**Background**

Small fabrication shops want to automate short runs of arc welding without building a cell round each job. We sell robots to them through regional integrators. We need a six-axis arc welding arm whose torch hose runs inside the forearm and wrist. It is delivered on a floor stand, with a small workpiece gripper for loading fixtures and for training.

**Goals**

- Payload 8 kg; reach 1,421 mm from the base axis to the wrist centre.
- At least 180°/s on the three main axes and 380°/s on the three wrist axes.
- Base rotation of at least ±150°, forearm roll of at least ±145°.
- Repeatability within ±0.05 mm.
- A clear way of at least 40 mm for the torch hose, from behind the elbow to the tool flange.
- The gripper holds an 8 kg part through fast moves and when the air fails.

**Constraints**

- 400 a year. A mid-priced product: cost matters, but not at the expense of path accuracy.
- Arm at most 200 kg; complete with stand and gripper at most 550 kg. Stand within 1.1 x 1.6 m of floor.
- Indoor welding shops with spatter, dust and splashes: IP54.
- ISO 10218-1. Mechanical stops on the main axes; every axis holds when power fails.
- Our present controller drives it: 230 V single phase, 12 A, 325 V link, six channels, one motor cable and one data cable. Air at 6 bar.
- Base: four M16 bolts on a 260 mm square, as on customers' existing plates.
- Torches: 76 mm centring diameter, six M4 on a 67 mm circle, one 4 mm dowel.
- We have machining, sheet-metal, welding, painting and assembly shops. Regional suppliers offer castings, forgings, mouldings, extrusions, printed parts, gears, heat treatment, plating and circuit boards.

---

## What the arm must carry

The worst case is the arm stretched level with 8 kg in the gripper. The fingertips stand 190 mm from the wrist centre and 81 mm off the flange axis. With estimated link masses, A2 holds:

9.81 × (link 26 kg × 0.30 m + elbow 22 × 0.66 + forearm and wrist 15 × 1.0 + load and tool 8.7 × 1.46) = about 490 Nm.

A kilogram in the forearm therefore costs A2 10 Nm, so the castings beyond the link arm are aluminium.

## Where the reach comes from

The shoulder lies 150 mm ahead of the base axis, the link arm is 610 mm long, and the forearm runs 630 mm long and 200 mm above the elbow: 150 + 610 + √(630² + 200²) = 1,421 mm.

| Choice | Taken | Alternative | Why it loses |
|---|---|---|---|
| Shoulder | 150 mm ahead of A1 | On A1, link arm 150 mm longer | A2 would hold about 575 Nm of its 600 |
| Leads past A1 | Up a hollow centre | Round the column | At 150 mm radius, 340° moves 0.89 m of cable |
| Forearm | One beam beside the hose | A fork | A mirrored beam makes the wrist 250 mm wide instead of 177, and shuts the hose in |
| A6's gears | Ahead of its reducer | Behind it | Mitre play of 0.16 mm at 10 mm radius gives 1.3 mm at the fingertips |

## Six drives

| Axis | Load to hold, Nm | Motor × ratio × efficiency, Nm | Drive rated / peak, Nm |
|---|---|---|---|
| A1 | none | 6.4 × 110.5 × 0.8 = 566 | 490 / 1,200 |
| A2 | 490 | 6.4 × 121 × 0.8 = 620 | 600 / 1,500 |
| A3 | 142 | 3.2 × 101 × 0.8 = 259 | 245 / 600 |
| A4 | 16 | 1.27 × 80 × 0.7 = 71 | 50 / 80 |
| A5 | 16 | 0.48 × 72.2 × 0.7 = 24 | 24 / 56 |
| A6 | 7 | 0.48 × 54 × 0.65 = 17 | 11 / 20 |

With the rotors left out, A1 turns about 64 kg·m², so its peak gives 1,200 / 64 = 19 rad/s² and full speed in 0.2 s.

A1 to A3 use bought cycloidal reducers with their own main bearings. A1's bearings lie 59 mm apart; the stretched arm's 600 Nm puts about 10 kN on each. A1's motor stands 66 mm behind the axis and drives through 20 and 68 teeth, which leaves the centre free.

The wrist uses hollow strain-wave reducers with crossed-roller bearings. Toothed belts let its motors sit far back. A6's belt, mitre gears and spur pair run ahead of a 30:1 reducer, which cuts their play to about 1.2 minutes of arc at the flange. A5 also turns this train, so the controller must compensate.

## A link arm sized by bending

At its waist the link arm is about 112 × 66 mm with 7 mm walls. Taken as a box, I is 3.65 million mm⁴, and A2's peak gives 1,500 Nm / 65,000 mm³ = 23 MPa; A1's adds at most 1,200 / 46,500 = 26 MPa sideways. Ductile iron bears about 120 MPa in fatigue even when notched, so strength is ample; stiffness decides. Putting on the 8 kg bends this link by about 0.10 mm at the tool in iron, and would by 0.25 mm in aluminium.

## Keeping the hose's way free

The guide tube through A4 has a 50 mm bore and the tool flange 46 mm. The narrowest place is the 45 mm cast passage in the head. The wrist motors' leads may not share this way, so they coil round the A4 reducer inside a drum. They lie in a roofed trough and turn back in a rolling bend.

At A1, thirteen leads pass a 48 mm liner. They twist over 1.1 m: 170° / 1.1 m = 155° per metre. Those for A3 to A6 then climb outside the link arm, with slack at A2 and A3.

## Pieces and processes at 400 a year

| Pieces | Material | Process |
|---|---|---|
| Deck, runners, cross members, seat bars | S235 | Laser or saw, welded; seats milled afterwards |
| Base frame, column, link arm | Ductile iron | Sand cast, milled |
| Elbow housing, forearm, belt cover, head, connector box | A356 | Sand cast, milled |
| Cable cover; drum shells | S355; 5052 | Laser, rolled; cover also bent |
| Bracket, motor plates, tray, small plates | S235 | Laser; bracket bent |
| Gears, input and wrist shafts, tool flange | 42CrMo4 | Turned; hobbed where toothed |
| Cable tube, spacer, eccentric bush | C45 | Turned |
| Pulleys, bearing cap | 6061-T6 | Turned; pulley grooves milled |
| Belt room lid, motor mount, fingers, small blocks | 6061-T6 | Laser or saw, machined |
| Liner, guide tube | Acetal | Turned |
| Gaskets, seal, pads | NBR | Laser |
| Gripper adapter, loop guide, lead clamps | PA12 | Powder printed |
| Resolver board | FR4 | Etched, placed |

Sand casting suits large hollow housings at this volume. It asks for draft, cored rooms and 3 mm of stock on most machined faces. Printing makes the trough and the angled adapter without tools.

Motors, reducers, belts, bearings, mitre gears, plugs, conduit and the gripper are bought.

## Stops, brakes and grip

Every motor has a brake that closes without power; A2's holds 12 × 121 = 1,450 Nm before losses, and the tightest, A5's, 0.6 × 72.2 = 43 Nm against 16. Buffers meet A1 to A3 just beyond their ranges. At full speed A1 brings ½ × 64 × 3.84² = 470 J; over 8 mm of buffer that is 59 kN or more, so longer buffers, and lugs to bear them, must be worked out before release. A3's pads are hard acetal, because the belt cover has less than 1° to spare.

The gripper presses with 360 N a jaw. On rubber with friction 0.6 that holds 2 × 360 × 0.6 = 430 N, against 8 × (1,990 / 47 × 1.46 − 9.81) = about 420 N when A2's peak and gravity drive the stretched arm, 47 kg·m², down. With A1 at its peak as well it takes about 480 N, so the controller must soften moves with a full load. The brakes stop the arm as hard all the same: twice the 480 N asks for 2 × 480 / (2 × 0.6) = 800 N a jaw, so a stronger gripper, with adapter and fingers to suit, must replace this one before release, and its extra weight and length be added to the holding torques. A spring and check valves are to keep the grip without air; if the valves leak, the spring alone needs 8 × 9.81 / (2 × 0.6) = 65 N a jaw just to hold the part still, which the supplier must confirm. The pads are not for hot welds.

## Assembly and service

The stand is welded, then its seats are machined in line. Column, link arm, elbow and forearm, with the head already on it, are built as groups and joined from the base up. The arm's harness is laid after the motors are in, from the elbow down, and plugged up with the connector box open.

The forearm has its own harness with a socket at the elbow, so it comes off complete. The drum opens in halves, and A4's belt is tensioned with the lid off.

## Check against the brief

| Target | Verdict |
|---|---|
| 8 kg, 1,421 mm | Met by the holding torques above; to be checked with the stronger gripper |
| 180°/s main, 380°/s wrist | Met on the anchored stand: 210°/s or more, and 430°/s or more. On loose feet it mustn't run |
| Base ±150°, forearm ±145° | Met: ±170°, ±165° |
| ±0.05 mm | To be tested. A1's spur pair has 0.2 mm of play: 0.2 / 51 / 32.5 × 1,421 = 0.17 mm at the wrist when reached from both sides, so closer-cut gears are needed first |
| 40 mm way | Met: 45 mm, with the gripper's air lines taken out |
| Grip | Missed: 360 N a jaw where 800 is needed; softened moves to be tested, also without air |
| Arm 200 kg, complete 550 kg | Met: 179 kg; 490 kg complete |
| Floor 1.1 × 1.6 m | Met: 0.96 × 1.40 m over deck and feet |
| IP54 | To be tested; motors, gears, belts and box are sealed, the lead loops lie open. Spatter on the PA6 conduits is to be tested too |
| ISO 10218-1 | Stops and brakes fitted, the stops still to be sized for full speed; assessment to be done |
| Controller | Connections met: one 30-pole motor cable for six axes, one data cable. The motors total 5.7 kW and the supply gives 2.8 kW, so the draw of long fast cycles is to be worked out and tested, and the controller must slow those that exceed it |
| Air, base and torch interfaces | Met: 6 bar; four M16 on a 260 mm square; 76 mm, six M4 on 67 mm, 4 mm dowel |
| Cost | Not costed; quotes to be had before release |

The model still has the 360 N gripper with its adapter and fingers, the 8 mm buffers with their lugs, and A1's spur gears with 0.2 mm of play, and leaves out the anchor kit.

Weak spots:

- **Loose stand.** On its feet alone it resists 490 × 9.81 × 0.415 = 2.0 kNm about its side feet; full peaks need an estimated 2.8. A torque limit on A1 to A3 wouldn't do, since the brakes don't heed it. So the stand must be anchored before it first runs, at the price of drilling the customer's floor, which customers have yet to agree to. Three M16 anchor rods, 300 mm long, come with it as a kit, with resin, 50 mm washers and lock nuts. They go through the three holes under the middle runner; 56 mm openings in deck and runner above let the drill and the socket in. All three runners have these openings, so that they stay one piece. Drawn up with 20 Nm, each rod pulls about 6 kN, which adds 3 × 6 × 0.415 = 7.5 kNm. The customer's floor has to bear that pull.
- **A1's bearings** at that peak tilt need the supplier's confirmation.
- **Forearm against link arm.** They can meet near both ends of A3 when A4 is turned, so the controller must fence this off.
- **Lead life.** The wrist leads bend to little more than six diameters where the trough's curve adds in. Bending and twisting life are to be tested.

design.py (build123d, millimetres) builds the pieces and their assembly, and ends with product, the parts list, where each made piece names the folder of its shop programs. Its other words: bodies: what moves as one, the first standing still; joins: how the copies of a body hold; joints: a tree, each at 0 in the pose drawn; couples: gears, screws, belts and cables; cables: drawn only; order: each copy with the way it comes from, and how far; show: about six seconds of the product at work; yearly: how many are made in a year; spec: the ratings, loads, sizes and flows of such a product; drives: what moves each axis; tools: tool points with their payload. Part 1 of 6:

FILE: design.py
"""Six-axis hollow-wrist arc welding robot, 8 kg and 1421 mm, with a gripper, on its steel stand."""

import math
from bisect import bisect
from functools import cache
from itertools import accumulate
from typing import NamedTuple

from build123d import *


# ---------------------------------------------------------------- axes and pose
SHOULDER_X, SHOULDER_Z = 150, 450
LINK_LENGTH, ELBOW_OFFSET, FOREARM_LENGTH, FLANGE_X = 610, 200, 630, 80
POSE = {"A1": -60, "A2": -115, "A3": 131, "A4": 0, "A5": 0, "A6": 0}  # as the controller counts
LIMITS = {"A1": (-170, 170), "A2": (-185, 65), "A3": (-120, 180), "A4": (-165, 165), "A5": (-115, 140), "A6": (-350, 350)}
MASTERING = {"A1": 38, "A2": -100, "A3": 110}  # where a gauge pin meets its notch; the wrist is mastered at 0

# ---------------------------------------------------------------- standard sizes
PITCH = {3: 0.5, 4: 0.7, 5: 0.8, 6: 1.0, 8: 1.25, 10: 1.5, 12: 1.5, 16: 2.0, 20: 2.5}  # M12 is the fine thread of the oil plugs
CLEARANCE = {3: 3.4, 4: 4.5, 5: 5.5, 6: 6.6, 8: 9, 10: 11, 16: 18, 20: 22}
TAP_DRILL = {3: 2.5, 4: 3.3, 5: 4.2, 6: 5, 8: 6.8, 10: 8.5, 12: 10.5, 16: 14}
CAP_HEAD = {3: (5.5, 2.5), 4: (7, 3), 5: (8.5, 4), 6: (10, 5), 8: (13, 6), 10: (16, 8)}  # ISO 4762: head, key
BUTTON_HEAD = {4: (7.6, 2.2, 2.5), 6: (10.5, 3.3, 4)}  # ISO 7380: head, height, key
BUTTON_FLANGE = {4: (9.4, 0.8)}  # ISO 7380-2: across, high
NUTS = {4: (7, 3.2), 20: (30, 18)}  # ISO 4032: across flats, high
HEX_HEAD = {8: (13, 0, 5.3), 16: (24, 0, 10)}  # ISO 4017: across flats, from, to
BEARINGS = {"687": (7, 14, 5), "688": (8, 16, 5), "6801": (12, 21, 5), "6807": (35, 47, 7)}  # bore, outside, width
SLIP, MILLED_SLIP = 0.04, 0.15  # comes off a pilot or a shaft; the larger for seats over 100, which are milled, not bored
TIGHT = 0.01  # a bearing's seat is so much smaller than its outer ring, which lies against a shoulder
NIP = 0.2  # what a cover clamps stands so far proud of the cover's seat
WASHERS = {4: (4.3, 9, 0.8), 5: (5.3, 10, 1), 8: (8.4, 16, 1.6), 16: (17, 30, 3), "wide": (4.3, 12, 1)}  # ISO 7089, and ISO 7093 for M4: bore, outside, thickness
DRAFT = 1.5
EDGE_BREAK = 0.4  # on cut edges that a hand meets
STOCK = 3  # on cast faces that are machined
DRILL_POINT, CENTRE_HOLE = 140, 3
BELT_PITCH, BELT_WIDTH, BELT_BACK, BELT_CORD = 5, 9, 1.6, 0.57  # HTD 5M
GROOVE_RADIUS, GROOVE_DEPTH, GROOVE_FLARE, GROOVE_TIP = 1.6, 2.15, 6, 0.5  # after ISO 13050 H5M: a round bottom, flared flanks and rounded tips
PULLEY_FACE, PULLEY_RIM = 10.5, 1.5
SHAFT_FLAT = 0.5
CONE_POINT = 3 / 8  # ISO 4027: the length of a set screw's point of 90 degrees, as a share of its size
KEY_WIDTH, KEY_RISE = 6, 2.5  # DIN 6885 on a shaft of 19
SMALL_KEY, SMALL_KEY_RISE, KEY_ROOM = 2, 0.8, 0.2  # DIN 6885, 2 x 2, on a shaft of 8
SEAL_LEAD = (1.8, 5)  # DIN 3760: a cone of 20 degrees, so deep and long, leads a shaft into its seal
GAUGE_HEAD = {5: (8, 8), 8: (16, 11)}  # a gauge cartridge: across flats, height
BUFFER_HEIGHT = 8

WAY = {"+X": (1, 0, 0), "-X": (-1, 0, 0), "+Y": (0, 1, 0), "-Y": (0, -1, 0), "+Z": (0, 0, 1), "-Z": (0, 0, -1)}


# ---------------------------------------------------------------- places
def plane(side, at=(0, 0, 0)):
    """The plane through a point that looks toward that side."""
    return Plane(origin=at, x_dir={"+X": (0, 1, 0), "-X": (0, -1, 0)}.get(side, (1, 0, 0)), z_dir=WAY[side])


def facing(side, at=(0, 0, 0), turn=0):
    return Location(plane(side, at)) * Rot(0, 0, turn)


def aimed(at, way):
    """The mouth of a hole that is drilled along a direction."""
    return Location(Plane(at, z_dir=-Vector(way)))


def polar(r, angle, centre=(0, 0)):
    return centre[0] + r * math.cos(math.radians(angle)), centre[1] + r * math.sin(math.radians(angle))


def spots(side, at, pairs, turn=0):
    return [tuple((facing(side, at, turn) * Pos(u, v)).position) for u, v in pairs]


def circle_of(side, at, d, count, start=0):
    return spots(side, at, [polar(d / 2, start + 360 * k / count) for k in range(count)])


def corners(u, v):
    return [(u, v), (-u, v), (-u, -v), (u, -v)]


def side_by_side(diameters, gap):
    """The middles of leads that lie in a row, from the row's edge."""
    return [end - gap - d / 2 for d, end in zip(diameters, accumulate(d + gap for d in diameters))]


# ---------------------------------------------------------------- outlines and bodies
def tangents(circles):
    """The straights of an outline that runs anticlockwise round circles (u, v, r); a negative r is a hollow."""
    runs = []
    for (u0, v0, r0), (u1, v1, r1) in zip(circles, circles[1:] + circles[:1]):
        out = math.degrees(math.atan2(v1 - v0, u1 - u0) - math.acos((r0 - r1) / math.hypot(u1 - u0, v1 - v0)))
        runs.append((polar(r0, out, (u0, v0)), polar(r1, out, (u1, v1)), out))
    return runs


def inset(circles, by):
    return [(u, v, r - by) for u, v, r in circles]


def wrapped(circles):
    runs, edges = tangents(circles), []
    for (u, v, r), (_, arrive, first), (leave, end, last) in zip(circles, runs[-1:] + runs[:-1], runs):
        sweep = (last - first) % 360 if r > 0 else -((first - last) % 360)
        edges += [Edge.make_three_point_arc(arrive, polar(r, first + sweep / 2, (u, v)), leave), Edge.make_line(leave, end)]
    return Wire(edges)


def oblong(width, height, r, centre=(0, 0)):
    return [(centre[0] + u, centre[1] + v, r) for u, v in corners(width / 2 - r, height / 2 - r)]


def slab(on, circles, height, draft=0, edge=0):
    """An outline raised from a plane, with draft and a rounded top edge."""
    face = Face(wrapped(circles))
    solid = Solid.extrude_taper(face, (0, 0, height), draft) if draft else Solid.extrude(face, (0, 0, height))
    if edge:
        solid = solid.fillet(edge, solid.faces().sort_by(Axis.Z)[-1].edges())
    return Location(on) * solid


def prism(on, points, height):
    return Location(on) * Solid.extrude(Face(Wire.make_polygon(points)), (0, 0, height))


def block(x, y, z):
    return Solid.make_box(x[1] - x[0], y[1] - y[0], z[1] - z[0], Plane((x[0], y[0], z[0])))


def spun(profile, place=Location()):
    """A revolve of corners (r, z) or (r, z, fillet) about z."""
    face = Face(Wire.make_polygon([(p[0], 0, p[1]) for p in profile]))
    for r, z, radius in (p for p in profile if len(p) > 2):
        face = face.fillet_2d(radius, [min(face.vertices(), key=lambda v: math.hypot(v.X - r, v.Z - z))])
    return place * Solid.revolve(face, 360, Axis.Z)


def collar(inner, outer, z0, z1):
    return spun([(inner / 2, z0), (outer / 2, z0), (outer / 2, z1), (inner / 2, z1)])


def rod(side, at, d, length):
    return Solid.make_cylinder(d / 2, length, plane(side, at))


def boss(side, at, d, length, draft=DRAFT, edge=2):
    """A drafted boss whose tip is d across."""
    root = d / 2 + length * math.tan(math.radians(draft))
    return spun([(0, 0), (root, 0), (d / 2, length, edge) if edge else (d / 2, length), (0, length)], facing(side, at))


def drafted(solid, across, low, high, pull="Y", reach=200, draft=1):
    """Trims a body to two faces that lean in from the parting plane, which passes through the origin."""
    lean, a, p = reach * math.tan(math.radians(draft)), Vector(WAY["+" + across]), Vector(WAY["+" + pull])
    along = a.cross(p)
    outline = [p * u + a * v - along * 800 for u, v in ((0, high), (reach, high - lean), (reach, low + lean), (0, low), (-reach, low + lean), (-reach, high - lean))]
    return solid & Solid.extrude(Face(Wire.make_polygon(outline)), along * 1600)


def tapered(on, low, high, height, edge):
    """A straight loft from one outline up to another, with a rounded top edge."""
    solid = Solid.make_loft([wrapped(low), Pos(0, 0, height) * wrapped(high)], ruled=True)
    return Location(on) * solid.fillet(edge, solid.faces().sort_by(Axis.Z)[-1].edges())


def hexagon(across, z0, z1):
    return prism(Plane.XY.offset(z0), [polar(across / math.sqrt(3), 60 * k) for k in range(6)], z1 - z0)


def flowing(rows, count):
    """Rows at even steps on curves through the given ones that never overshoot."""
    steps = [math.hypot(b[0] - a[0], max(abs(v - u) for u, v in zip(a[1:5], b[1:5]))) for a, b in zip(rows, rows[1:])]
    rates = [[(v - u) / h for u, v in zip(a, b)] for a, b, h in zip(rows, rows[1:], steps)]
    slopes = [rates[0], *([2 * p * q / (p + q) if p * q > 0 else 0 for p, q in zip(a, b)] for a, b in zip(rates, rates[1:])), rates[-1]]
    out = []
    for i in range(count):
        s, k = i * sum(steps) / (count - 1), 0
        while k < len(steps) - 1 and s > steps[k]:
            s, k = s - steps[k], k + 1
        t, h = s / steps[k], steps[k]
        out.append([(1 + 2 * t) * (1 - t) ** 2 * a + t * (1 - t) ** 2 * h * p + t * t * (3 - 2 * t) * b + t * t * (t - 1) * h * q
                    for a, b, p, q in zip(rows[k], rows[k + 1], slopes[k], slopes[k + 1])])
    return out


def section(z, x0, x1, y0, y1, full_right, full_left, parting):
    """A level section, widest on the parting y; a fullness of 2 is an ellipse, 6 nearly square."""
    x, half, edges = (x0 + x1) / 2, (x1 - x0) / 2, []
    for high, power in ((y1 - parting, full_left), (y0 - parting, full_right)):
        lean = min(math.tan(math.radians(DRAFT)) * abs(high), 0.6 * half)
        turns = [k * math.pi / 400 for k in range(401)]
        rise = [abs(math.sin(t)) ** (2 / power) if 0 < k < 400 else 0 for k, t in enumerate(turns)]
        fine = [Vector(x + (half - lean * r) * math.copysign(abs(math.cos(t)) ** (2 / power), math.cos(t)), parting + high * r, z) for t, r in zip(turns, rise)]
        run = [0, *accumulate((b - a).length for a, b in zip(fine, fine[1:]))]
        marks = [(bisect(run, s := run[-1] * k / 12) - 1, s) for k in range(1, 12)]
        points = [fine[0], *(fine[i] + (fine[i + 1] - fine[i]) * ((s - run[i]) / (run[i + 1] - run[i])) for i, s in marks), fine[-1]]
        ways = [Vector(-lean, way * high, 0).normalized() * (run[-1] / 12) for way in (1, -1)]
        edges.append(Edge.make_spline(points, ways, parameters=list(range(13)), scale=False))
    return Wire(edges)


def sculpted(rows, parting=0, count=14):
    """A loft upward through rows (z, rear x, front x, right y, left y, fullness right, fullness left)."""
    return Solid.make_loft([section(*row, parting) for row in flowing(rows, count)])


def strip_path(thickness, steps):
    """Walks a bent strip along +x from the origin: a number is a straight, (angle, inside radius) a bend toward +y."""
    at, heading, under, over = Vector(0, 0), 0, [], []
    for step in steps:
        up = Vector(*polar(1, heading + 90))
        if isinstance(step, tuple):
            angle, radius = step
            centre = at + up * (radius + thickness if angle > 0 else -radius)
            for edges, start in ((under, at), (over, at + up * thickness)):
                edges.append(Edge.make_three_point_arc(*(centre + (start - centre).rotate(Axis.Z, angle * f) for f in (0, 0.5, 1))))
            at, heading = under[-1] @ 1, heading + angle
        else:
            end = at + Vector(*polar(step, heading))
            under.append(Edge.make_line(at, end))
            over.append(Edge.make_line(at + up * thickness, end + up * thickness))
            at = end
    return Face(Wire([*under, Edge.make_line(under[-1] @ 1, over[-1] @ 1), *over, Edge.make_line(over[0] @ 0, under[0] @ 0)]))


class Teeth(NamedTuple):
    module: float
    count: int
    z0: float
    z1: float
    backlash: float = 0.1

    @property
    def tip(self):
        return self.module * (self.count / 2 + 1)

    @property
    def root(self):
        return self.module * (self.count / 2 - 1.25)


def half_tooth(module, count, r, backlash):
    """Half the angle of a 20 degree involute tooth at radius r."""
    pitch, pressure = module * count / 2, math.radians(20)
    local = math.acos(min(1, pitch * math.cos(pressure) / r))
    return math.degrees((math.pi * module / 2 - backlash) / (2 * pitch) + math.tan(pressure) - pressure - math.tan(local) + local)


def toothed(t, root=None, tip=None):
    root, tip, edges = root or t.root, tip or t.tip, []
    foot = max(root, t.module * t.count / 2 * math.cos(math.radians(20)))
    flank = [(r, half_tooth(t.module, t.count, r, t.backlash)) for r in (foot, (foot + tip) / 2, tip)]
    for k in range(t.count):
        mid, step, wide = 360 * k / t.count, 360 / t.count, flank[0][1]
        edges += [Edge.make_three_point_arc(*(polar(r, mid - a) for r, a in flank)),
                  Edge.make_three_point_arc(*(polar(tip, mid + f * flank[2][1]) for f in (-1, 0, 1))),
                  Edge.make_three_point_arc(*(polar(r, mid + a) for r, a in flank[::-1])),
                  Edge.make_three_point_arc(*(polar(root, mid + a) for a in (wide, step / 2, step - wide)))]
        if foot > root:
            edges += [Edge.make_line(polar(root, mid + a), polar(foot, mid + a)) for a in (-wide, wide)]
    return Pos(0, 0, t.z0) * Solid.extrude(Face(Wire(edges)), (0, 0, t.z1 - t.z0))


def tooth_gaps(t):
    return collar(2 * t.root - 1, 2 * t.tip + 1, t.z0, t.z1) - toothed(t._replace(z0=t.z0 - 1, z1=t.z1 + 1), tip=t.tip + 0.1)


# ---------------------------------------------------------------- machined features; "side" is where the tool comes from
class Flat(NamedTuple):
    """A milled face or window: its middle and size, the metal over it, and its corner radius."""
    name: str
    side: str
    at: tuple
    size: tuple
    over: float
    corner: float = 10
    turn: float = 0

    def solids(self):
        return [slab(facing(self.side, self.at, self.turn), oblong(*self.size, self.corner), self.over)]


class Bore(NamedTuple):
    """Round seats, or with no depth spot faces: over is the metal above the mouth, cored what is open before, lead the chamfer; a sunk one lies down a close hole."""
    name: str
    side: str
    at: list
    d: float
    depth: float
    over: float = 0
    cored: float = 0
    lead: float = 0
    fit: bool = False
    sunk: bool = False

    def solids(self):
        r, top = self.d / 2, self.over or 0.2
        wall = [(r, -self.lead), (r + self.lead + top, top)] if self.lead else [(r, top)]
        return [spun([(0, -self.depth), (r, -self.depth), *wall, (0, top)], facing(self.side, at)) for at in self.at]


class Holes(NamedTuple):
    """Drilled, reamed or tapped holes; depth is that of the full diameter or thread."""
    name: str
    side: str
    at: list
    d: float
    depth: float
    kind: str = "drill"
    over: float = 0.2
    countersink: float = 0  # across its mouth; 90 degrees

    @property
    def drill(self):
        return TAP_DRILL[self.d] if self.kind == "tap" else self.d - 0.2 if self.kind == "ream" else self.d

    @property
    def drilled(self):
        return self.depth + (3 * PITCH[self.d] if self.kind == "tap" else 1 if self.kind == "ream" else 0)

    @property
    def point(self):
        return 0 if self.kind == "flat" else self.drill / 2 / math.tan(math.radians(DRILL_POINT / 2))

    def solids(self):
        below = [(self.drill / 2, -self.drilled), (self.drill / 2, -self.depth)] if self.drill < self.d else []
        mouth = [(self.d / 2, (self.d - self.countersink) / 2), (self.countersink / 2 + self.over, self.over)] if self.countersink else [(self.d / 2, self.over)]
        profile = [(0, -self.drilled - self.point), *below, (self.d / 2, -self.depth), *mouth, (0, self.over)]
        return [spun(profile, facing(self.side, at)) for at in self.at]


class Notch(NamedTuple):
    """A V-notch of 90 degrees, the reference for mastering: its middle on the face, and the way it runs."""
    name: str
    side: str
    at: tuple
    along: tuple
    length: float
    depth: float = 1.5
    over: float = 1

    def solids(self):
        r, up = self.depth + self.over, Vector(WAY[self.side])
        return [slab(Plane(Vector(self.at) + up * self.over, x_dir=self.along, z_dir=-up), [(way * self.length / 2, 0, r + 0.05) for way in (-1, 1)], r, 45)]


def gauge_holes(side, at, size, through, over=3):
    return [Bore("gauge seat", side, [at], 2.5 * size, 0, over), Holes("gauge cartridge", side, [at], size, size + 3, "tap"), Holes("gauge pin", side, [at], TAP_DRILL[size], through)]


def earth_thread(side="+Z", at=(0, 0, 0), depth=11):
    """The face round it is masked in painting."""
    return Holes("earth screw", side, [at], 5, depth, "tap")


def machined(cuts, more=()):
    """Takes the features out of the piece that is being built: faces and seats first, then holes."""
    for drilled in (False, True):
        if solids := [solid for cut in cuts if isinstance(cut, Holes) == drilled for solid in cut.solids()] + (list(more) if drilled else []):
            add(solids, mode=Mode.SUBTRACT, clean=drilled)


def aimed_holes(holes):
    """Holes that are drilled in a jig: (feature, mouth, direction)."""
    return [aimed(at, way) * hole.solids()[0] for hole, at, way in holes]


class Turned(NamedTuple):
    """A lathe piece: corners (r, z) of its outside and of its bore, each with z rising."""
    outside: list
    bore: list = []

    def revolved(self):
        back = self.bore[::-1] or [(0, self.outside[-1][1])]
        start = [] if self.bore and self.bore[0][1] == self.outside[0][1] else [(0, self.outside[0][1])]
        return spun([*start, *self.outside, *back])


def stepped(z, *steps, lead=0.5, bore=False):
    """Corners of a run of diameters from z, given as (d, where it ends), chamfered at both ends."""
    points = []
    for d, end in steps:
        points += [(d / 2, z), (d / 2, end)]
        z = end
    (r0, z0), (r1, z1), out = points[0], points[-1], lead if bore else -lead
    return [(r0 + out, z0), (r0, z0 + lead), *points[1:-1], (r1, z1 - lead), (r1 + out, z1)]


def centred(outside):
    """A slender shaft, with a centre hole of 60 degrees in its upper end."""
    end = outside[-1][1]
    return Turned(outside, [(0, end - CENTRE_HOLE), (CENTRE_HOLE / math.sqrt(3), end)])


def pilot_r(seat):
    return (seat - (SLIP if seat <= 100 else MILLED_SLIP)) / 2


def bearing_seat(name):
    return BEARINGS[name][1] - TIGHT


def tapped(points, size, depth):
    """The threads of a bought unit, from each point along z by depth."""
    return [{"male": False, "d": size, "pitch": PITCH[size], "from": list(p), "to": [p[0], p[1], p[2] + depth]} for p in points]


# ---------------------------------------------------------------- standard parts
@cache
def cap_screw(size, length):
    (head, key), r, tip = CAP_HEAD[size], size / 2, min(0.12 * size, 0.6)
    with BuildPart() as p:
        add(spun([(0, -length), (r - tip, -length), (r, tip - length), (r, 0), (head / 2, 0), (head / 2, 0.9 * size), (head / 2 - 0.09 * size, size), (0, size)]))
        add(hexagon(key, 0.45 * size, size), mode=Mode.SUBTRACT)
    return p.part


@cache
def button_screw(size, length):
    (head, high, key), r = BUTTON_HEAD[size], size / 2
    with BuildPart() as p:
        add(spun([(0, -length), (r - 0.5, -length), (r, 0.5 - length), (r, 0), (head / 2, 0), (head / 2, 0.15 * high), (0.39 * head, 0.75 * high, high), (0.6 * key, high), (0, high)]))
        add(hexagon(key, 0.4 * high, high), mode=Mode.SUBTRACT)
    return p.part


@cache
def flanged_screw(size, length):
    with BuildPart() as p:
        add([button_screw(size, length), collar(size, BUTTON_FLANGE[size][0], 0, BUTTON_FLANGE[size][1])])
    return p.part


@cache
def set_screw(size, length, point=0.5):
    with BuildPart() as p:
        add(spun([(0, -length), (size / 2 - point, -length), (size / 2, point - length), (size / 2, 0), (0, 0)]))
        add(hexagon(size / 2, -length / 2, 0), mode=Mode.SUBTRACT)
    return p.part


def cone_point_screw(size, length):
    return set_screw(size, length, CONE_POINT * size)


@cache
def hex_bolt(size, length):
    with BuildPart() as p:
        add(hexagon(*HEX_HEAD[size]))
        add(spun([(0, -length), (size / 2 - 0.6, -length), (size / 2, 0.6 - length), (size / 2, 0), (0, 0)]))
    return p.part


@cache
def nut(size):
    with BuildPart() as p:
        add(hexagon(NUTS[size][0], 0, NUTS[size][1]))
        add(collar(0, size, 0, size), mode=Mode.SUBTRACT)
    return p.part


@cache
def plain_ring(inner, outer, height):
    with BuildPart() as p:
        add(collar(inner, outer, 0, height))
    return p.part


def washer(size):
    return plain_ring(*WASHERS[size])


def grommet(side, at, hole, length, ways):
    """A split grommet, 0.3 over its hole, that closes round each lead; a way is a point on its face and a diameter."""
    r = hole / 2 + 0.15
    with BuildPart() as p:
        add(spun([(0, -length), (r - 1, -length), (r, 1.5 - length), (r, 0), (0, 0)], facing(side, at)))
        add([facing(side, mouth) * collar(0, d, -length, 0) for mouth, d in ways], mode=Mode.SUBTRACT)
    return p.part


@cache
def heat_set_insert(size, length):
    with BuildPart() as p:
        add(collar(size, size + 1, -length, 0))
    return p.part


@cache
def dowel(d, length):
    with BuildPart() as p:
        add(Turned(stepped(0, (d, length), lead=0.4)).revolved())
    return p.part


@cache
def bearing_ring(name, outer):
    bore, outside, width = BEARINGS[name]
    race = bore + 0.32 * (outside - bore)
    return plain_ring(race + 0.1, outside, width) if outer else plain_ring(bore, race, width)


@cache
def lip_seal(shaft, outside, width):
    r, big = shaft / 2, outside / 2
    with BuildPart() as p:
        add(spun([(r + 1, 0), (big, 0), (big, width), (big - 1.2, width), (big - 1.2, 1.5), (r + 2.2, 1.5), (r + 1.8, width - 1), (r + 0.6, width - 1), (r, width - 2)]))
    return p.part


@cache
def o_ring(bore, cord):
    with BuildPart() as p:
        Torus((bore + cord) / 2, cord / 2)
    return p.part


@cache
def buffer(stud=8):
    """A polyurethane buffer of 20 x 8 on an M6 stud."""
    with BuildPart() as p:
        add(spun([(0, -stud), (3, -stud), (3, 0), (10, 0), (10, BUFFER_HEIGHT, 4), (0, BUFFER_HEIGHT)]))
    return p.part


@cache
def oil_plug():
    """DIN 908, M12 x 1.5, on its sealing ring."""
    with BuildPart() as p:
        add(spun([(0, -10.5), (6, -10.5), (6, 0), (8.5, 0), (8.5, 4.5, 1), (0, 4.5)]))
        add(hexagon(6, -2.5, 4.5), mode=Mode.SUBTRACT)
    return p.part


@cache
def gauge_cartridge(size, reach):
    """The seat of the mastering probe, which pushes the cartridge's sprung pin out into a notch of the next link; at rest the pin stands 1 clear."""
    r, (across, high) = size / 2, GAUGE_HEAD[size]
    with BuildPart() as p:
        add(spun([(0, -reach), (1, 1 - reach), (1, 5 - reach), (r - 1, 5 - reach), (r - 1, -size), (r, -size), (r, 0), (0.44 * across, 0), (0.44 * across, high - 1), (0.44 * across - 1, high),
                  (size / 4, high), (size / 4, high - 4), (0, high - 4)]))
        add(hexagon(across, 0, 4))
    return p.part


@cache
def small_key(length):
    with BuildPart() as p:
        add(slab(plane("+X", (4 + SMALL_KEY_RISE - SMALL_KEY, 0, 0)), oblong(SMALL_KEY, length, SMALL_KEY / 2 - 0.05), SMALL_KEY))
    return p.part


@cache
def sealing_cap(d, height):
    """A rubber-covered end cap, 0.3 over its bore."""
    r = d / 2 + 0.15
    with BuildPart() as p:
        add(spun([(0, -2), (r - 2, -2), (r - 2, -height), (r - 0.5, -height), (r, 1 - height), (r, 0), (0, 0)]))
    return p.part


# ---------------------------------------------------------------- servomotors: flange on z = 0, shaft toward -z
class Motor(NamedTuple):
    side: float
    length: float
    cap: float
    flange: float
    pilot: float
    circle: float
    screw: int
    shaft: float
    reach: float
    grams: tuple  # housing, stator, rotor, a bearing, brake, resolver
    swivel: float = 0  # of the angled sockets

    def screws(self, side, at, turn=0):
        return circle_of(side, at, self.circle, 4, 45 + turn)


MAIN_MOTOR = Motor(104, 140, 40, 14, 95, 115, 8, 19, 40, (2530, 1840, 1310, 43, 940, 380))
ELBOW_MOTOR = Motor(92, 126, 35, 12, 80, 100, 6, 19, 40, (1800, 1280, 960, 39, 640, 240), swivel=-30)
ROLL_MOTOR = Motor(60, 84, 20, 8, 50, 70, 5, 14, 30, (450, 315, 260, 14, 160, 36))
WRIST_MOTOR = Motor(40, 96, 20, 8, 30, 46, 4, 8, 22, (250, 158, 115, 5, 84, 16))
PLUG_THREAD, PLUG_LENGTH, SOCKET_OUT, SOCKET_APART = 23, 56, 26, 16
SMALL_THREAD, SMALL_PLUG_D, SMALL_PLUG_LENGTH = 12, 15, 28


def motor_zones(m):
    """The room's diameter, the bearings' outside and width, and where the winding, the rear bearing and the brake end."""
    return 0.8 * m.side, 1.9 * m.shaft, 0.07 * m.length, 0.64 * m.length, 0.74 * m.length, 0.96 * m.length


def motor_sockets(m):
    """The mouths of the power and the resolver socket."""
    if m.side < 80:
        return [Pos(0.28 * m.side, y, m.length + m.cap + 6) for y in (-8, 8)]
    return [Pos(m.side / 2 + SOCKET_OUT, y, m.length + 2) * Rot(m.swivel, 0, 0) * Pos(0, 0, -22) * Rot(180, 0, 0) for y in (-SOCKET_APART, SOCKET_APART)]


@cache
def motor_housing(m):
    room, race, wide, wound, wall, braked = motor_zones(m)
    half, top = m.side / 2, m.length + m.cap
    screw, groove = m.circle / math.sqrt(8), CAP_HEAD[m.screw][0] / 2 + 1

    def outline(less):
        """Square, with the corners of the larger frames grooved for the screws."""
        if m.side < 50:
            return oblong(m.side - 2 * less, m.side - 2 * less, 4)
        a, b = half - less - 4, screw - groove - 4.5
        return [(*polar(math.hypot(u, v), 90 * k + math.degrees(math.atan2(v, u))), r) for k in range(4) for u, v, r in ((a, b, 4), (screw, screw, -groove), (b, a, 4))]

    with BuildPart() as p:
        add(slab(Plane.XY, oblong(m.side, m.side, 0.1 * m.side), m.flange))
        add([slab(Plane.XY.offset(m.flange), outline(1), wall - m.flange), slab(Plane.XY.offset(wall), outline(0), m.length - wall, edge=0.025 * m.side)])
        add(spun([(0, m.length), (0.46 * m.side, m.length), (0.42 * m.side, top, 0.05 * m.side), (0.23 * m.side, top), (0.23 * m.side, top + 0.06 * m.side, 0.02 * m.side),
                  (0.16 * m.side, top + 0.06 * m.side), (0.15 * m.side, top + 0.09 * m.side), (0, top + 0.09 * m.side)]))
        add(collar(0, m.pilot - SLIP, -2.5, 0))
        if m.side > 80:
            add([Rot(0, 0, 30 * k + 15) * block((0.35 * m.side, 0.455 * m.side), (-3, 3), (m.length, top - 8)) for k in range(1, 11)])
            for y, mouth in zip((-SOCKET_APART, SOCKET_APART), motor_sockets(m)):
                add(slab(plane("+X", (0.3 * m.side, y, m.length + 2)), oblong(27, 27, 12), 0.2 * m.side + SOCKET_OUT + 13, edge=7))
                add(mouth * spun([(0, -22), (12, -22), (12, 0), (PLUG_THREAD / 2, 0), (PLUG_THREAD / 2, 8), (0, 8)]))
        else:
            add(slab(Plane.XY.offset(m.length + 2), oblong(15, 31, 7, (0.28 * m.side, 0)), m.cap + 4))
            add([mouth * collar(0, SMALL_THREAD, 0, 6) for mouth in motor_sockets(m)])
        add(spun([(0, -3), (m.shaft / 2 + 0.1, -3), (m.shaft / 2 + 0.1, 1), (race / 2, 1), (race / 2, m.flange + 2), (room / 2, m.flange + 2), (room / 2, wound + 2),
                  (race / 2, wound + 2), (race / 2, wall), (room / 2, wall), (room / 2, braked), (0.3 * m.side, braked), (0.3 * m.side, top - 5), (0, top - 5)]), mode=Mode.SUBTRACT)
        size = m.screw if m.side < 50 else CLEARANCE[m.screw]
        add([rod("+Z", at, size, m.flange) for at in m.screws("+Z", (0, 0, 0))], mode=Mode.SUBTRACT)
    return p.part


@cache
def motor_stator(m):
    room, _, _, wound, _, _ = motor_zones(m)
    z0, r = m.flange + 4, 0.24 * m.side
    with BuildPart() as p:
        add(spun([(r + 2, z0), (room / 2 - 2, z0), (room / 2 - 2, z0 + 8), (room / 2, z0 + 8), (room / 2, wound - 8), (room / 2 - 2, wound - 8), (room / 2 - 2, wound), (r + 2, wound),
                  (r + 2, wound - 8), (r, wound - 8), (r, z0 + 8), (r + 2, z0 + 8)]))
    return p.part


@cache
def motor_rotor(m):
    _, _, _, wound, wall, braked = motor_zones(m)
    r, end = m.shaft / 2 - SLIP / 2, -m.reach
    with BuildPart() as p:
        add(Turned(stepped(end, (2 * r, m.flange + 12), (0.48 * m.side - 1, wound - 8), (2 * r, braked - 4), (0.6 * m.side, braked - 2), (2 * r, m.length + 4),
                           (0.3 * m.side, m.length + m.cap - 8))).revolved())
        if m.shaft == 19:
            add(block((0, m.shaft / 2 + KEY_RISE), (SLIP - KEY_WIDTH / 2, KEY_WIDTH / 2 - SLIP), (-30, -8)))
        elif m.shaft == 8:
            add(Pos(0, 0, -15) * small_key(10))
        else:
            add(block((m.shaft / 2 - SHAFT_FLAT, m.shaft), (-9, 9), (end, -6)), mode=Mode.SUBTRACT)
    return p.part


def motor_bearing(m):
    _, race, wide, _, _, _ = motor_zones(m)
    return plain_ring(m.shaft + 0.02, race, wide)


def motor_bearing_places(m):
    _, _, wide, _, wall, _ = motor_zones(m)
    return [Pos(0, 0, 1), Pos(0, 0, wall - wide)]


@cache
def motor_brake(m):
    room, _, _, _, wall, braked = motor_zones(m)
    with BuildPart() as p:
        add(collar(m.shaft + 3, room, wall, braked - 4.2))
    return p.part


@cache
def motor_resolver(m):
    with BuildPart() as p:
        add(collar(0.3 * m.side + 0.6, 0.6 * m.side, m.length + 4, m.length + m.cap - 8))
    return p.part


@cache
def small_plug():
    """A keyed M12 plug."""
    r, thread = SMALL_PLUG_D / 2, SMALL_THREAD / 2
    with BuildPart() as p:
        add(spun([(thread, 0), (r, 0), (r, 9), (r - 1, 10), (r - 1, 22), (r - 2.5, SMALL_PLUG_LENGTH), (0, SMALL_PLUG_LENGTH), (0, 6), (thread, 6)]))
    return p.part


@cache
def motor_plug():
    """A keyed M23 plug with a knurled nut and a cable gland."""
    with BuildPart() as p:
        add(spun([(PLUG_THREAD / 2, 0), (13.5, 0), (13.5, 16), (12, 17), (12, 22), (13, 23), (13, 44), (11, 46), (10, PLUG_LENGTH), (5, PLUG_LENGTH), (5, 30), (0, 30), (0, 8), (PLUG_THREAD / 2, 8)]))
    return p.part


# ---------------------------------------------------------------- cycloidal reducers: case flange on z = 0, output toward +z
class Cycloid(NamedTuple):
    flange: float
    pilot: float
    back: float
    thick: float
    out: float
    case_circle: float
    case_screw: int
    carrier: float
    out_circle: float
    out_screw: int
    out_count: int
    sleeve: float
    ratio: float
    grams: tuple  # case, carrier, a disc, a main bearing, eccentric shaft

    def case_holes(self, side, at):
        return circle_of(side, at, self.case_circle, 12, 15)

    def out_holes(self, side, at):
        return circle_of(side, at, self.out_circle, self.out_count)

    def dowel_hole(self, side, at):
        return spots(side, at, [(-self.out_circle / 2, 0)])


A1_REDUCER = Cycloid(222, 190, 24, 24, 52, 206, 8, 136, 112, 10, 9, 84, 32.5, (5100, 3600, 1530, 265, 1100))
A2_REDUCER = Cycloid(183, 152, 26, 20, 44, 168, 8, 124, 96, 10, 9, 38, 121, (3550, 2800, 920, 200, 450))
A3_REDUCER = Cycloid(133, 111, 22, 18, 38, 122, 5, 88, 62, 8, 7, 30, 101, (1980, 1220, 255, 135, 190))
CARRIER_NOSE, DOWEL, O_CORD, O_GROOVE_Z = 6, 8, 2.5, -8
SPLINE = Teeth(1, 20, 0, 26)
O_DEPTH, O_WIDTH = 0.8 * O_CORD, 3.4  # a groove that squeezes the cord by 20%
A1_HOLLOW, A1_GEAR_CIRCLE, TUBE_FLANGE = 66, 76, (80, 6)
DRAIN_D, DRAIN_ANGLE = 8, -60  # the oil of A1 leaves through the carrier, between two of its screws


def cycloid_zones(c):
    """The ring gear's bore, where the discs begin, and their pitch along the axis."""
    return c.pilot - 22, 12 - c.back, (c.out - 24 + c.back - 12) / 3


def output_pins(c):
    return circle_of("+Z", (0, 0, 0), (c.sleeve + c.carrier) / 2, 6, 30)


@cache
def cycloid_case(c):
    ring, r, nose = cycloid_zones(c)[0] / 2, pilot_r(c.pilot), c.out - CARRIER_NOSE
    floor, low, high = c.pilot / 2 - O_DEPTH, O_GROOVE_Z - O_WIDTH / 2, O_GROOVE_Z + O_WIDTH / 2
    with BuildPart() as p:
        add(spun([(ring, -c.back), (r - 1, -c.back), (r, 1 - c.back), (r, low), (floor, low), (floor, high), (r, high), (r, 0),
                  (c.flange / 2, 0), (c.flange / 2, c.thick), (r, c.thick), (r, nose), (ring, nose)]))
        add([rod("+Z", at, CLEARANCE[c.case_screw], c.thick) for at in c.case_holes("+Z", (0, 0, 0))], mode=Mode.SUBTRACT)
    return p.part


@cache
def cycloid_carrier(c):
    ring, first, pitch = cycloid_zones(c)
    journal, last = ring - 16.1, first + 3 * pitch
    with BuildPart() as p:
        add(collar(c.sleeve - 2.9, journal, -c.back, first - 0.5))
        add(spun([(c.sleeve / 2 + 0.05, last), (journal / 2, last), (journal / 2, c.out - CARRIER_NOSE), (pilot_r(c.carrier), c.out - CARRIER_NOSE), (pilot_r(c.carrier), c.out - 0.6),
                  (c.carrier / 2 - 0.6, c.out), (0, c.out), (0, c.out - 8), (c.sleeve / 2 + 0.05, c.out - 8)]))
        add([rod("+Z", (x, y, first - 1), 14, 3 * pitch + 2) for x, y, _ in output_pins(c)])
        add([rod("-Z", at, c.out_screw, 20) for at in c.out_holes("+Z", (0, 0, c.out))], mode=Mode.SUBTRACT)
        add(rod("-Z", c.dowel_hole("+Z", (0, 0, c.out))[0], DOWEL, 10), mode=Mode.SUBTRACT)
        if c is A1_REDUCER:
            add([collar(0, A1_HOLLOW, 0, c.out), collar(0, TUBE_FLANGE[0], c.out - TUBE_FLANGE[1], c.out),
                 rod("-Z", (*polar(c.out_circle / 2, -DRAIN_ANGLE), c.out), DRAIN_D, c.out - last)], mode=Mode.SUBTRACT)
    return p.part


@cache
def cycloid_disc(c):
    ring, _, pitch = cycloid_zones(c)
    with BuildPart() as p:
        with BuildSketch():
            Circle(ring / 2 - 0.5)
            Circle(c.sleeve / 2 + 0.3, mode=Mode.SUBTRACT)
            with Locations(*output_pins(c)):
                Circle(7.05, mode=Mode.SUBTRACT)
        extrude(amount=pitch - 0.5)
    return p.part


def cycloid_disc_places(c):
    _, first, pitch = cycloid_zones(c)
    return [Pos(0, 0, first + k * pitch) for k in range(3)]


def cycloid_bearing(c):
    ring = cycloid_zones(c)[0]
    return plain_ring(ring - 16, ring, 11)


def cycloid_bearing_places(c):
    return [Pos(0, 0, -c.back), Pos(0, 0, c.out - CARRIER_NOSE - 11)]


@cache
def cycloid_input(c):
    with BuildPart() as p:
        add(Turned(stepped(-c.back - 2, (c.sleeve - 3, cycloid_zones(c)[1] - 0.45), (c.sleeve, c.out - 8.05), lead=0.3)).revolved())
        if c is A1_REDUCER:
            add([collar(0, A1_HOLLOW, -c.back - 2, c.out), *(rod("+Z", at, 4, 10) for at in circle_of("+Z", (0, 0, -c.back - 2), A1_GEAR_CIRCLE, 6))], mode=Mode.SUBTRACT)
        else:
            add(toothed(SPLINE._replace(z0=-c.back - 2, z1=34 - c.back, backlash=-0.05), root=SPLINE.root + 0.6, tip=SPLINE.tip + 0.2), mode=Mode.SUBTRACT)
    return p.part


# ---------------------------------------------------------------- strain wave reducers: the case's seat on z = 0
STRAIN_RATIO = 50
A4_CASE, A4_SPIGOT, A4_CASE_CIRCLE, A4_OUT, A4_HAT, A4_HAT_CIRCLE, A4_PILOT = 142, 110, 128, 64, 170, 157, 132
A4_SLEEVE, A4_SLEEVE_END = 62, -52
A4_HOLLOW, A4_SLEEVE_BORE = 55, 57  # the guide tube lies in the slow output, clear of the fast input


@cache
def a4_circular_spline():
    with BuildPart() as p:
        add(spun([(A4_SLEEVE / 2 + 0.05, -4), (A4_SPIGOT / 2 - 0.6, -4), (pilot_r(A4_SPIGOT), -3.4), (pilot_r(A4_SPIGOT), 0), (A4_CASE / 2, 0), (A4_CASE / 2, 30), (50, 30), (50, 8), (A4_SLEEVE / 2 + 0.05, 8)]))
        add([rod("+Z", at, 5, 14) for at in circle_of("+Z", (0, 0, 0), A4_CASE_CIRCLE, 8, 22.5)], mode=Mode.SUBTRACT)
    return p.part


@cache
def a4_roller_bearing():
    with BuildPart() as p:
        add(spun([(58, 30), (A4_CASE / 2, 30), (A4_CASE / 2, 52), (58, 52), (58, 46), (63, 41), (58, 36)]))
    return p.part


@cache
def a4_flexspline():
    with BuildPart() as p:
        add(spun([(48, 10), (49.8, 10), (49.8, 31), (57.95, 31), (57.95, 36), (62.9, 41), (57.95, 46), (57.95, A4_OUT - 10), (A4_HAT / 2, A4_OUT - 10), (A4_HAT / 2, A4_OUT), (pilot_r(A4_PILOT), A4_OUT),
                  (pilot_r(A4_PILOT), A4_OUT + 3.4), (A4_PILOT / 2 - 0.6, A4_OUT + 4), (A4_HOLLOW / 2, A4_OUT + 4), (A4_HOLLOW / 2, A4_OUT - 2), (A4_SLEEVE / 2 + 0.05, A4_OUT - 2), (A4_SLEEVE / 2 + 0.05, 52), (48, 52)]))
        add([rod("-Z", at, CLEARANCE[5], 10) for at in circle_of("+Z", (0, 0, A4_OUT), A4_HAT_CIRCLE, 8, 22.5)], mode=Mode.SUBTRACT)
    return p.part


@cache
def a4_wave_generator():
    with BuildPart() as p:
        add(Turned(stepped(A4_SLEEVE_END, (A4_SLEEVE - SLIP, 12), (95.6, 26), (A4_SLEEVE - SLIP, A4_OUT - 2.2)), stepped(A4_SLEEVE_END, (A4_SLEEVE_BORE, A4_OUT - 2.2), bore=True)).revolved())
        add(block((A4_SLEEVE / 2 - SHAFT_FLAT, 40), (-9, 9), (A4_SLEEVE_END, -20)), mode=Mode.SUBTRACT)
    return p.part


A5_CASE, A5_NOSE, A5_CASE_CIRCLE, A5_THICK, A5_OUT, A5_OUT_D, A5_SLEEVE, A5_SLEEVE_END = 90, 72, 82, 17, -12, 62, 22, 34.5
A5_OUT_HOLES = [polar(24, a) for a in (50, 90, 130, 230, 270, 310)]
A5_SHAFT_SEAT = (-8.5, -3.5)  # for the cross shaft's bearing


@cache
def a5_circular_spline():
    with BuildPart() as p:
        add(spun([(27, 4), (A5_CASE / 2, 4), (A5_CASE / 2, A5_THICK), (35, A5_THICK), (35, 21), (A5_SLEEVE / 2 + 0.05, 21), (A5_SLEEVE / 2 + 0.05, 17), (27, 17)]))
        add([rod("+Z", at, CLEARANCE[4], A5_THICK) for at in circle_of("+Z", (0, 0, 0), A5_CASE_CIRCLE, 8, 22.5)], mode=Mode.SUBTRACT)
    return p.part


@cache
def a5_roller_bearing():
    r = A5_OUT_D / 2 + 0.03
    with BuildPart() as p:
        add(spun([(r, -8), (A5_NOSE / 2 - 0.5, -8), ((A5_NOSE - SLIP) / 2, -7.5), ((A5_NOSE - SLIP) / 2, 0), (A5_CASE / 2, 0), (A5_CASE / 2, 4), (r, 4), (r, 0), (r + 2.5, -2.5), (r, -5)]))
        add([rod("+Z", at, CLEARANCE[4], 4) for at in circle_of("+Z", (0, 0, 0), A5_CASE_CIRCLE, 8, 22.5)], mode=Mode.SUBTRACT)
    return p.part


@cache
def a5_flexspline():
    r = (A5_OUT_D - SLIP) / 2
    with BuildPart() as p:
        add(spun([(13, A5_OUT), (r - 0.5, A5_OUT), (r, A5_OUT + 0.5), (r, -5), (r + 2.45, -2.5), (r, 0), (r, 3.5), (26.8, 3.5), (26.8, 16), (25.5, 16), (25.5, 3), (9, 3), (9, A5_SHAFT_SEAT[1]),
                  *((bearing_seat("6801") / 2, z) for z in A5_SHAFT_SEAT[::-1]), (13, A5_SHAFT_SEAT[0])]))
        add([rod("+Z", (u, v, A5_OUT), 4, 11) for u, v in A5_OUT_HOLES], mode=Mode.SUBTRACT)
    return p.part


@cache
def a5_wave_generator():
    with BuildPart() as p:
        add(Turned(stepped(3.2, (A5_SLEEVE - SLIP, 8), (50.7, 16.8), (A5_SLEEVE - SLIP, A5_SLEEVE_END)), stepped(3.2, (13, A5_SLEEVE_END - 5), (bearing_seat("688"), A5_SLEEVE_END), lead=0.3, bore=True)).revolved())
        add(block((A5_SLEEVE / 2 - SHAFT_FLAT, 20), (-9, 9), (23, A5_SLEEVE_END)), mode=Mode.SUBTRACT)
    return p.part


# The reducer of A6 lies in the wrist head; z is the way from the wrist centre to the flange.
A6_RATIO, A6_CASE, A6_PILOT, A6_CASE_CIRCLE, A6_OUT_CIRCLE = 30, 104, 88, 96, 57.5
A6_BACK, A6_SEAT, A6_OUT, A6_FRONT, A6_HOLLOW, A6_INPUT_BORE, A6_SLEEVE, A6_MARK = 51, 64, 72, 77, 51, 56, 62, 225
A6_COLLAR, A6_COLLAR_Z, A6_COLLAR_SCREWS = 66, (45.5, A6_BACK - 0.5), (30, 150, 270)  # the input stands out of the case, with three threads M3 round it


def on_a6_collar(d):
    return [((*polar(d / 2, a), sum(A6_COLLAR_Z) / 2), (*polar(-1, a), 0)) for a in A6_COLLAR_SCREWS]


A6_CASE_HOLES, A6_OUT_HOLES = circle_of("+Z", (0, 0, A6_FRONT - 4), A6_CASE_CIRCLE, 6, 30), circle_of("+Z", (0, 0, A6_OUT), A6_OUT_CIRCLE, 6, 30)


def a6_mark(r, z, length):
    return Notch("mastering mark", "+Z", (*polar(r, A6_MARK), z), (*polar(1, A6_MARK), 0), length, 0.5, 0.3)


@cache
def a6_circular_spline():
    r, sleeve = pilot_r(A6_PILOT), A6_SLEEVE / 2 + 0.05
    with BuildPart() as p:
        add(spun([(sleeve, A6_BACK), (r - 0.6, A6_BACK), (r, A6_BACK + 0.6), (r, 62), (40, 62), (40, A6_BACK + 2.5), (sleeve, A6_BACK + 2.5)]))
    return p.part


@cache
def a6_roller_bearing():
    r, rim = pilot_r(A6_PILOT), A6_CASE / 2
    with BuildPart() as p:
        add(spun([(40, 62), (r, 62), (r, A6_SEAT), (rim, A6_SEAT), (rim, A6_FRONT - 0.8), (rim - 0.8, A6_FRONT), (40, A6_FRONT), (40, 71), (43, 68), (40, 65)]))
        add([*(rod(side, at, d, 10) for at in A6_CASE_HOLES for side, d in (("+Z", 6), ("-Z", CLEARANCE[3]))), *a6_mark(46, A6_FRONT, 12).solids()], mode=Mode.SUBTRACT)
    return p.part

@cache
def a6_flexspline():
    with BuildPart() as p:
        add(spun([(39, A6_BACK + 3), (39.8, A6_BACK + 3), (39.8, 62), (39.95, 62), (39.95, 65), (42.9, 68), (39.95, 71), (39.95, A6_OUT), (A6_HOLLOW / 2, A6_OUT), (A6_HOLLOW / 2, 63), (39, 63)]))
        add([rod("-Z", at, 3, 8) for at in A6_OUT_HOLES], mode=Mode.SUBTRACT)
    return p.part


@cache
def a6_wave_generator():
    with BuildPart() as p:
        add(Turned(stepped(A6_COLLAR_Z[0], (A6_COLLAR, A6_COLLAR_Z[1]), (A6_SLEEVE - SLIP, A6_BACK + 3), (77.6, 61), (A6_SLEEVE - SLIP, 62.8), lead=0.3),
                   stepped(A6_COLLAR_Z[0], (A6_INPUT_BORE, 62.8), lead=0.3, bore=True)).revolved())
        add([aimed(*hole) * collar(0, 3, -7, 1) for hole in on_a6_collar(A6_COLLAR)], mode=Mode.SUBTRACT)
    return p.part


# ---------------------------------------------------------------- belt drives
class Pulley(NamedTuple):
    teeth: int
    bore: float
    hub: float = PULLEY_RIM  # the length of the flanged end
    screw: int = 6  # the set screw's length

    @property
    def radius(self):
        return round(self.teeth * BELT_PITCH / (2 * math.pi) - BELT_CORD, 2)

    @property
    def length(self):
        return self.hub + PULLEY_FACE

    @property
    def blank(self):
        r, rim = self.radius, self.radius + PULLEY_RIM
        return Turned([(rim, 0), (rim, self.hub), (r, self.hub), (r, self.length)], stepped(0, (self.bore, self.length), lead=0.3, bore=True))

    @property
    def keyway(self):
        """How far it reaches from the axis: a pulley on a shaft of 8 is keyed, and its set screw bears on the key."""
        return self.bore / 2 + SMALL_KEY_RISE + KEY_ROOM if self.bore == 8 else 0

    @property
    def groove(self):
        """The centres of the bottom and of the upper tip of the groove that lies along x."""
        bottom = (self.radius - GROOVE_DEPTH + GROOVE_RADIUS, 0)
        u, v = polar(GROOVE_RADIUS + GROOVE_TIP, 90 + GROOVE_FLARE, bottom)
        ahead = Vector(u, v).dot(Vector(*polar(1, GROOVE_FLARE)))
        return bottom, polar(math.sqrt(ahead ** 2 + (self.radius - GROOVE_TIP) ** 2 - u * u - v * v) - ahead, GROOVE_FLARE, (u, v))

    @property
    def screw_z(self):
        return self.hub / 2 if self.hub > 6 else self.length / 2

    @property
    def screw_hole(self):
        r = self.radius + (PULLEY_RIM if self.hub > 6 else 0)
        return Holes("set screw", "+X", [(r, 0, self.screw_z)], 4, r - self.bore / 2 + 1.5, "tap")

    @property
    def screw_place(self):
        return facing("+X", (self.bore / 2 + (SMALL_KEY_RISE if self.keyway else -SHAFT_FLAT) + self.screw, 0, self.screw_z))


SMALL_PULLEY, A5_PULLEY, A6_MOTOR_PULLEY = Pulley(18, 8), Pulley(26, A5_SLEEVE), Pulley(24, 8)
A4_MOTOR_PULLEY, A4_PULLEY = Pulley(30, ROLL_MOTOR.shaft, hub=2, screw=10), Pulley(48, A4_SLEEVE, hub=9, screw=8)


def centres(belt, first, second):
    """The distance at which a belt of that length lies taut on two pulleys."""
    free, step = belt - BELT_PITCH * (first.teeth + second.teeth) / 2, BELT_PITCH * (first.teeth - second.teeth) / math.pi
    return (free + math.sqrt(free ** 2 - 2 * step ** 2)) / 4


def pulley_outline(size):
    """One groove and the land after it, repeated round the pulley."""
    bottom, tip = size.groove
    edge, step = math.degrees(math.atan2(tip[1], tip[0])), 360 / size.teeth
    upper = [Edge.make_line(polar(GROOVE_RADIUS, 90 + GROOVE_FLARE, bottom), polar(GROOVE_TIP, GROOVE_FLARE - 90, tip)),
             Edge.make_three_point_arc(*(polar(GROOVE_TIP, a, tip) for a in (GROOVE_FLARE - 90, -40, edge)))]
    pitch = [*upper, *(flank.mirror(Plane.XZ) for flank in upper), Edge.make_three_point_arc(*(polar(GROOVE_RADIUS, a, bottom) for a in (90 + GROOVE_FLARE, 180, 270 - GROOVE_FLARE))),
             Edge.make_three_point_arc(*(polar(size.radius, a) for a in (edge, step / 2, step - edge)))]
    return Face(Wire([part.rotate(Axis.Z, k * step) for k in range(size.teeth) for part in pitch]))


def pulley(size):
    with BuildPart() as p:
        add(collar(0, 2 * (size.radius + PULLEY_RIM), 0, size.hub))
        extrude(Pos(0, 0, size.hub) * pulley_outline(size), PULLEY_FACE, dir=(0, 0, 1))
        add(spun([(0, 0), *size.blank.bore, (0, size.length)]), mode=Mode.SUBTRACT)
        if size.keyway:
            add(block((0, size.keyway), (-SMALL_KEY / 2, SMALL_KEY / 2), (0, size.length)), mode=Mode.SUBTRACT)
        machined([size.screw_hole])
    return p.part


def make_small_pulley():
    return pulley(SMALL_PULLEY)


def make_a5_pulley():
    return pulley(A5_PULLEY)


def make_a6_motor_pulley():
    return pulley(A6_MOTOR_PULLEY)


def make_a4_motor_pulley():
    return pulley(A4_MOTOR_PULLEY)


def make_a4_pulley():
    return pulley(A4_PULLEY)


def belt(first, at_first, second, at_second):
    """The back of a toothed belt, which lies on the pulleys' tips."""
    wheels = [(*at_first, first.radius + 0.02), (*at_second, second.radius + 0.02)]
    with BuildPart() as p:
        add(slab(Plane.XY, inset(wheels, -BELT_BACK), BELT_WIDTH))
        add(slab(Plane.XY, wheels, BELT_WIDTH), mode=Mode.SUBTRACT)
    return p.part


MITRE_TEETH, MITRE_FRONT, MITRE_BACK, MITRE_HUB_Z, MITRE_BACKLASH = 20, 8, 20, 15.5, 0.08
MITRE_KEY, MITRE_KEYWAY = 6, 4 + SMALL_KEY_RISE + KEY_ROOM


@cache
def mitre_gear():
    """A catalogue mitre gear of module 1, with a keyway and a thread over it: apex at the origin, back toward +z."""
    pitch, slant = MITRE_TEETH / 2, math.sqrt(0.5)
    virtual, far, near = MITRE_TEETH / slant, 12, 5
    flank = [((virtual / 2 + h) * slant * far / (pitch - h * slant), half_tooth(1, virtual, virtual / 2 + h, MITRE_BACKLASH) / slant) for h in (-1.25, -0.5, 0.25, 1)]
    outline = [polar(r, 360 * k / MITRE_TEETH + way * a) for k in range(MITRE_TEETH) for way, run in ((-1, flank), (1, flank[::-1])) for r, a in run]
    with BuildPart() as p:
        add(Solid.make_loft([Wire.make_polygon([(u * z / far, v * z / far, z) for u, v in outline]) for z in (near, far)], ruled=True))
        add(spun([(0, MITRE_FRONT), (5.8, MITRE_FRONT), (8, 5.8), (11.1, 8.9), (8.6, 11.4), (0, 11.4)]), mode=Mode.INTERSECT)
        add(spun([(0, 11), (8, 11), (8, MITRE_BACK - 1), (7, MITRE_BACK - 1), (7, MITRE_BACK), (0, MITRE_BACK)]))
        add([collar(0, 8, 0, MITRE_BACK), block((0, MITRE_KEYWAY), (-SMALL_KEY / 2, SMALL_KEY / 2), (0, MITRE_BACK)), rod("+X", (0, 0, MITRE_HUB_Z), 4, 9)], mode=Mode.SUBTRACT)
    return p.part


# ---------------------------------------------------------------- stand; A1 stands at x = y = 0
DECK_WIDTH, DECK_LENGTH, DECK_THICK, DECK_FRONT = 920, 1380, 15, -990
TUBE_WIDTH, TUBE_HEIGHT, TUBE_WALL, TUBE_CORNER, TUBE_Z = 90, 180, 6, 10, 120
RUNNER_X = (DECK_WIDTH - TUBE_WIDTH) / 2
CROSS_LENGTH = RUNNER_X - TUBE_WIDTH
CROSS_ROWS = (-840, -160, 160)
FOOT_ROWS, FOOT_THREAD, FOOT_D, FOOT_HEIGHT = (46, 646, 1246), 20, 128, 176
ANCHOR_OPENING = 56  # in deck and runner, over the middle runner's holes: it passes the drill, the anchor's washer of 50 and the socket
DECK_Z = TUBE_Z + TUBE_HEIGHT + DECK_THICK
BASE_BOLTS, BASE_PINS = corners(130, 130), [(-104, 140), (104, -140)]
SEAT_LENGTH, SEAT_WIDTH, SEAT_HEIGHT, SEAT_STOCK, SEAT_Y = 360, 90, 38, 2, 130
SEAT_CUTS = [
    Flat("seat face", "+Z", (0, 0, SEAT_HEIGHT), (SEAT_LENGTH + 20, SEAT_WIDTH + 20), SEAT_STOCK),
    Holes("hold-down threads", "+Z", [(x, 0, SEAT_HEIGHT) for x, _ in BASE_BOLTS[:2]], 16, SEAT_HEIGHT + 4, "tap"),
    Holes("locating pin", "+Z", [(BASE_PINS[0][0], BASE_PINS[0][1] - SEAT_Y, SEAT_HEIGHT)], DOWEL, 14, "ream")]
RUNNER_HOLES = Holes("feet", "-Z", [(0, y, -TUBE_HEIGHT / 2) for y in FOOT_ROWS], CLEARANCE[FOOT_THREAD], TUBE_WALL + 1)  # in the middle runner they take the floor anchors
RUNNER_OPENINGS = Holes("openings over the anchors", "+Z", [(0, y, TUBE_HEIGHT / 2) for y in FOOT_ROWS], ANCHOR_OPENING, TUBE_WALL + 1, "flat")


def deck_face():
    with BuildSketch() as s:
        RectangleRounded(DECK_WIDTH, DECK_LENGTH, 3)
        with Locations(*[(0, y - DECK_LENGTH / 2) for y in FOOT_ROWS]):
            Circle(ANCHOR_OPENING / 2, mode=Mode.SUBTRACT)
    return s.sketch


def make_deck():
    with BuildPart() as p:
        extrude(deck_face(), DECK_THICK, dir=(0, 0, 1))
        chamfer(p.edges().filter_by(Plane.XY), EDGE_BREAK)
    return p.part


def stand_tube(length):
    with BuildPart() as p:
        with BuildSketch(Plane.XZ):
            RectangleRounded(TUBE_WIDTH, TUBE_HEIGHT, TUBE_CORNER)
            RectangleRounded(TUBE_WIDTH - 2 * TUBE_WALL, TUBE_HEIGHT - 2 * TUBE_WALL, TUBE_CORNER - TUBE_WALL, mode=Mode.SUBTRACT)
        extrude(amount=-length)
        chamfer(p.faces().filter_by(Axis.Y).edges(), EDGE_BREAK)
    return p.part
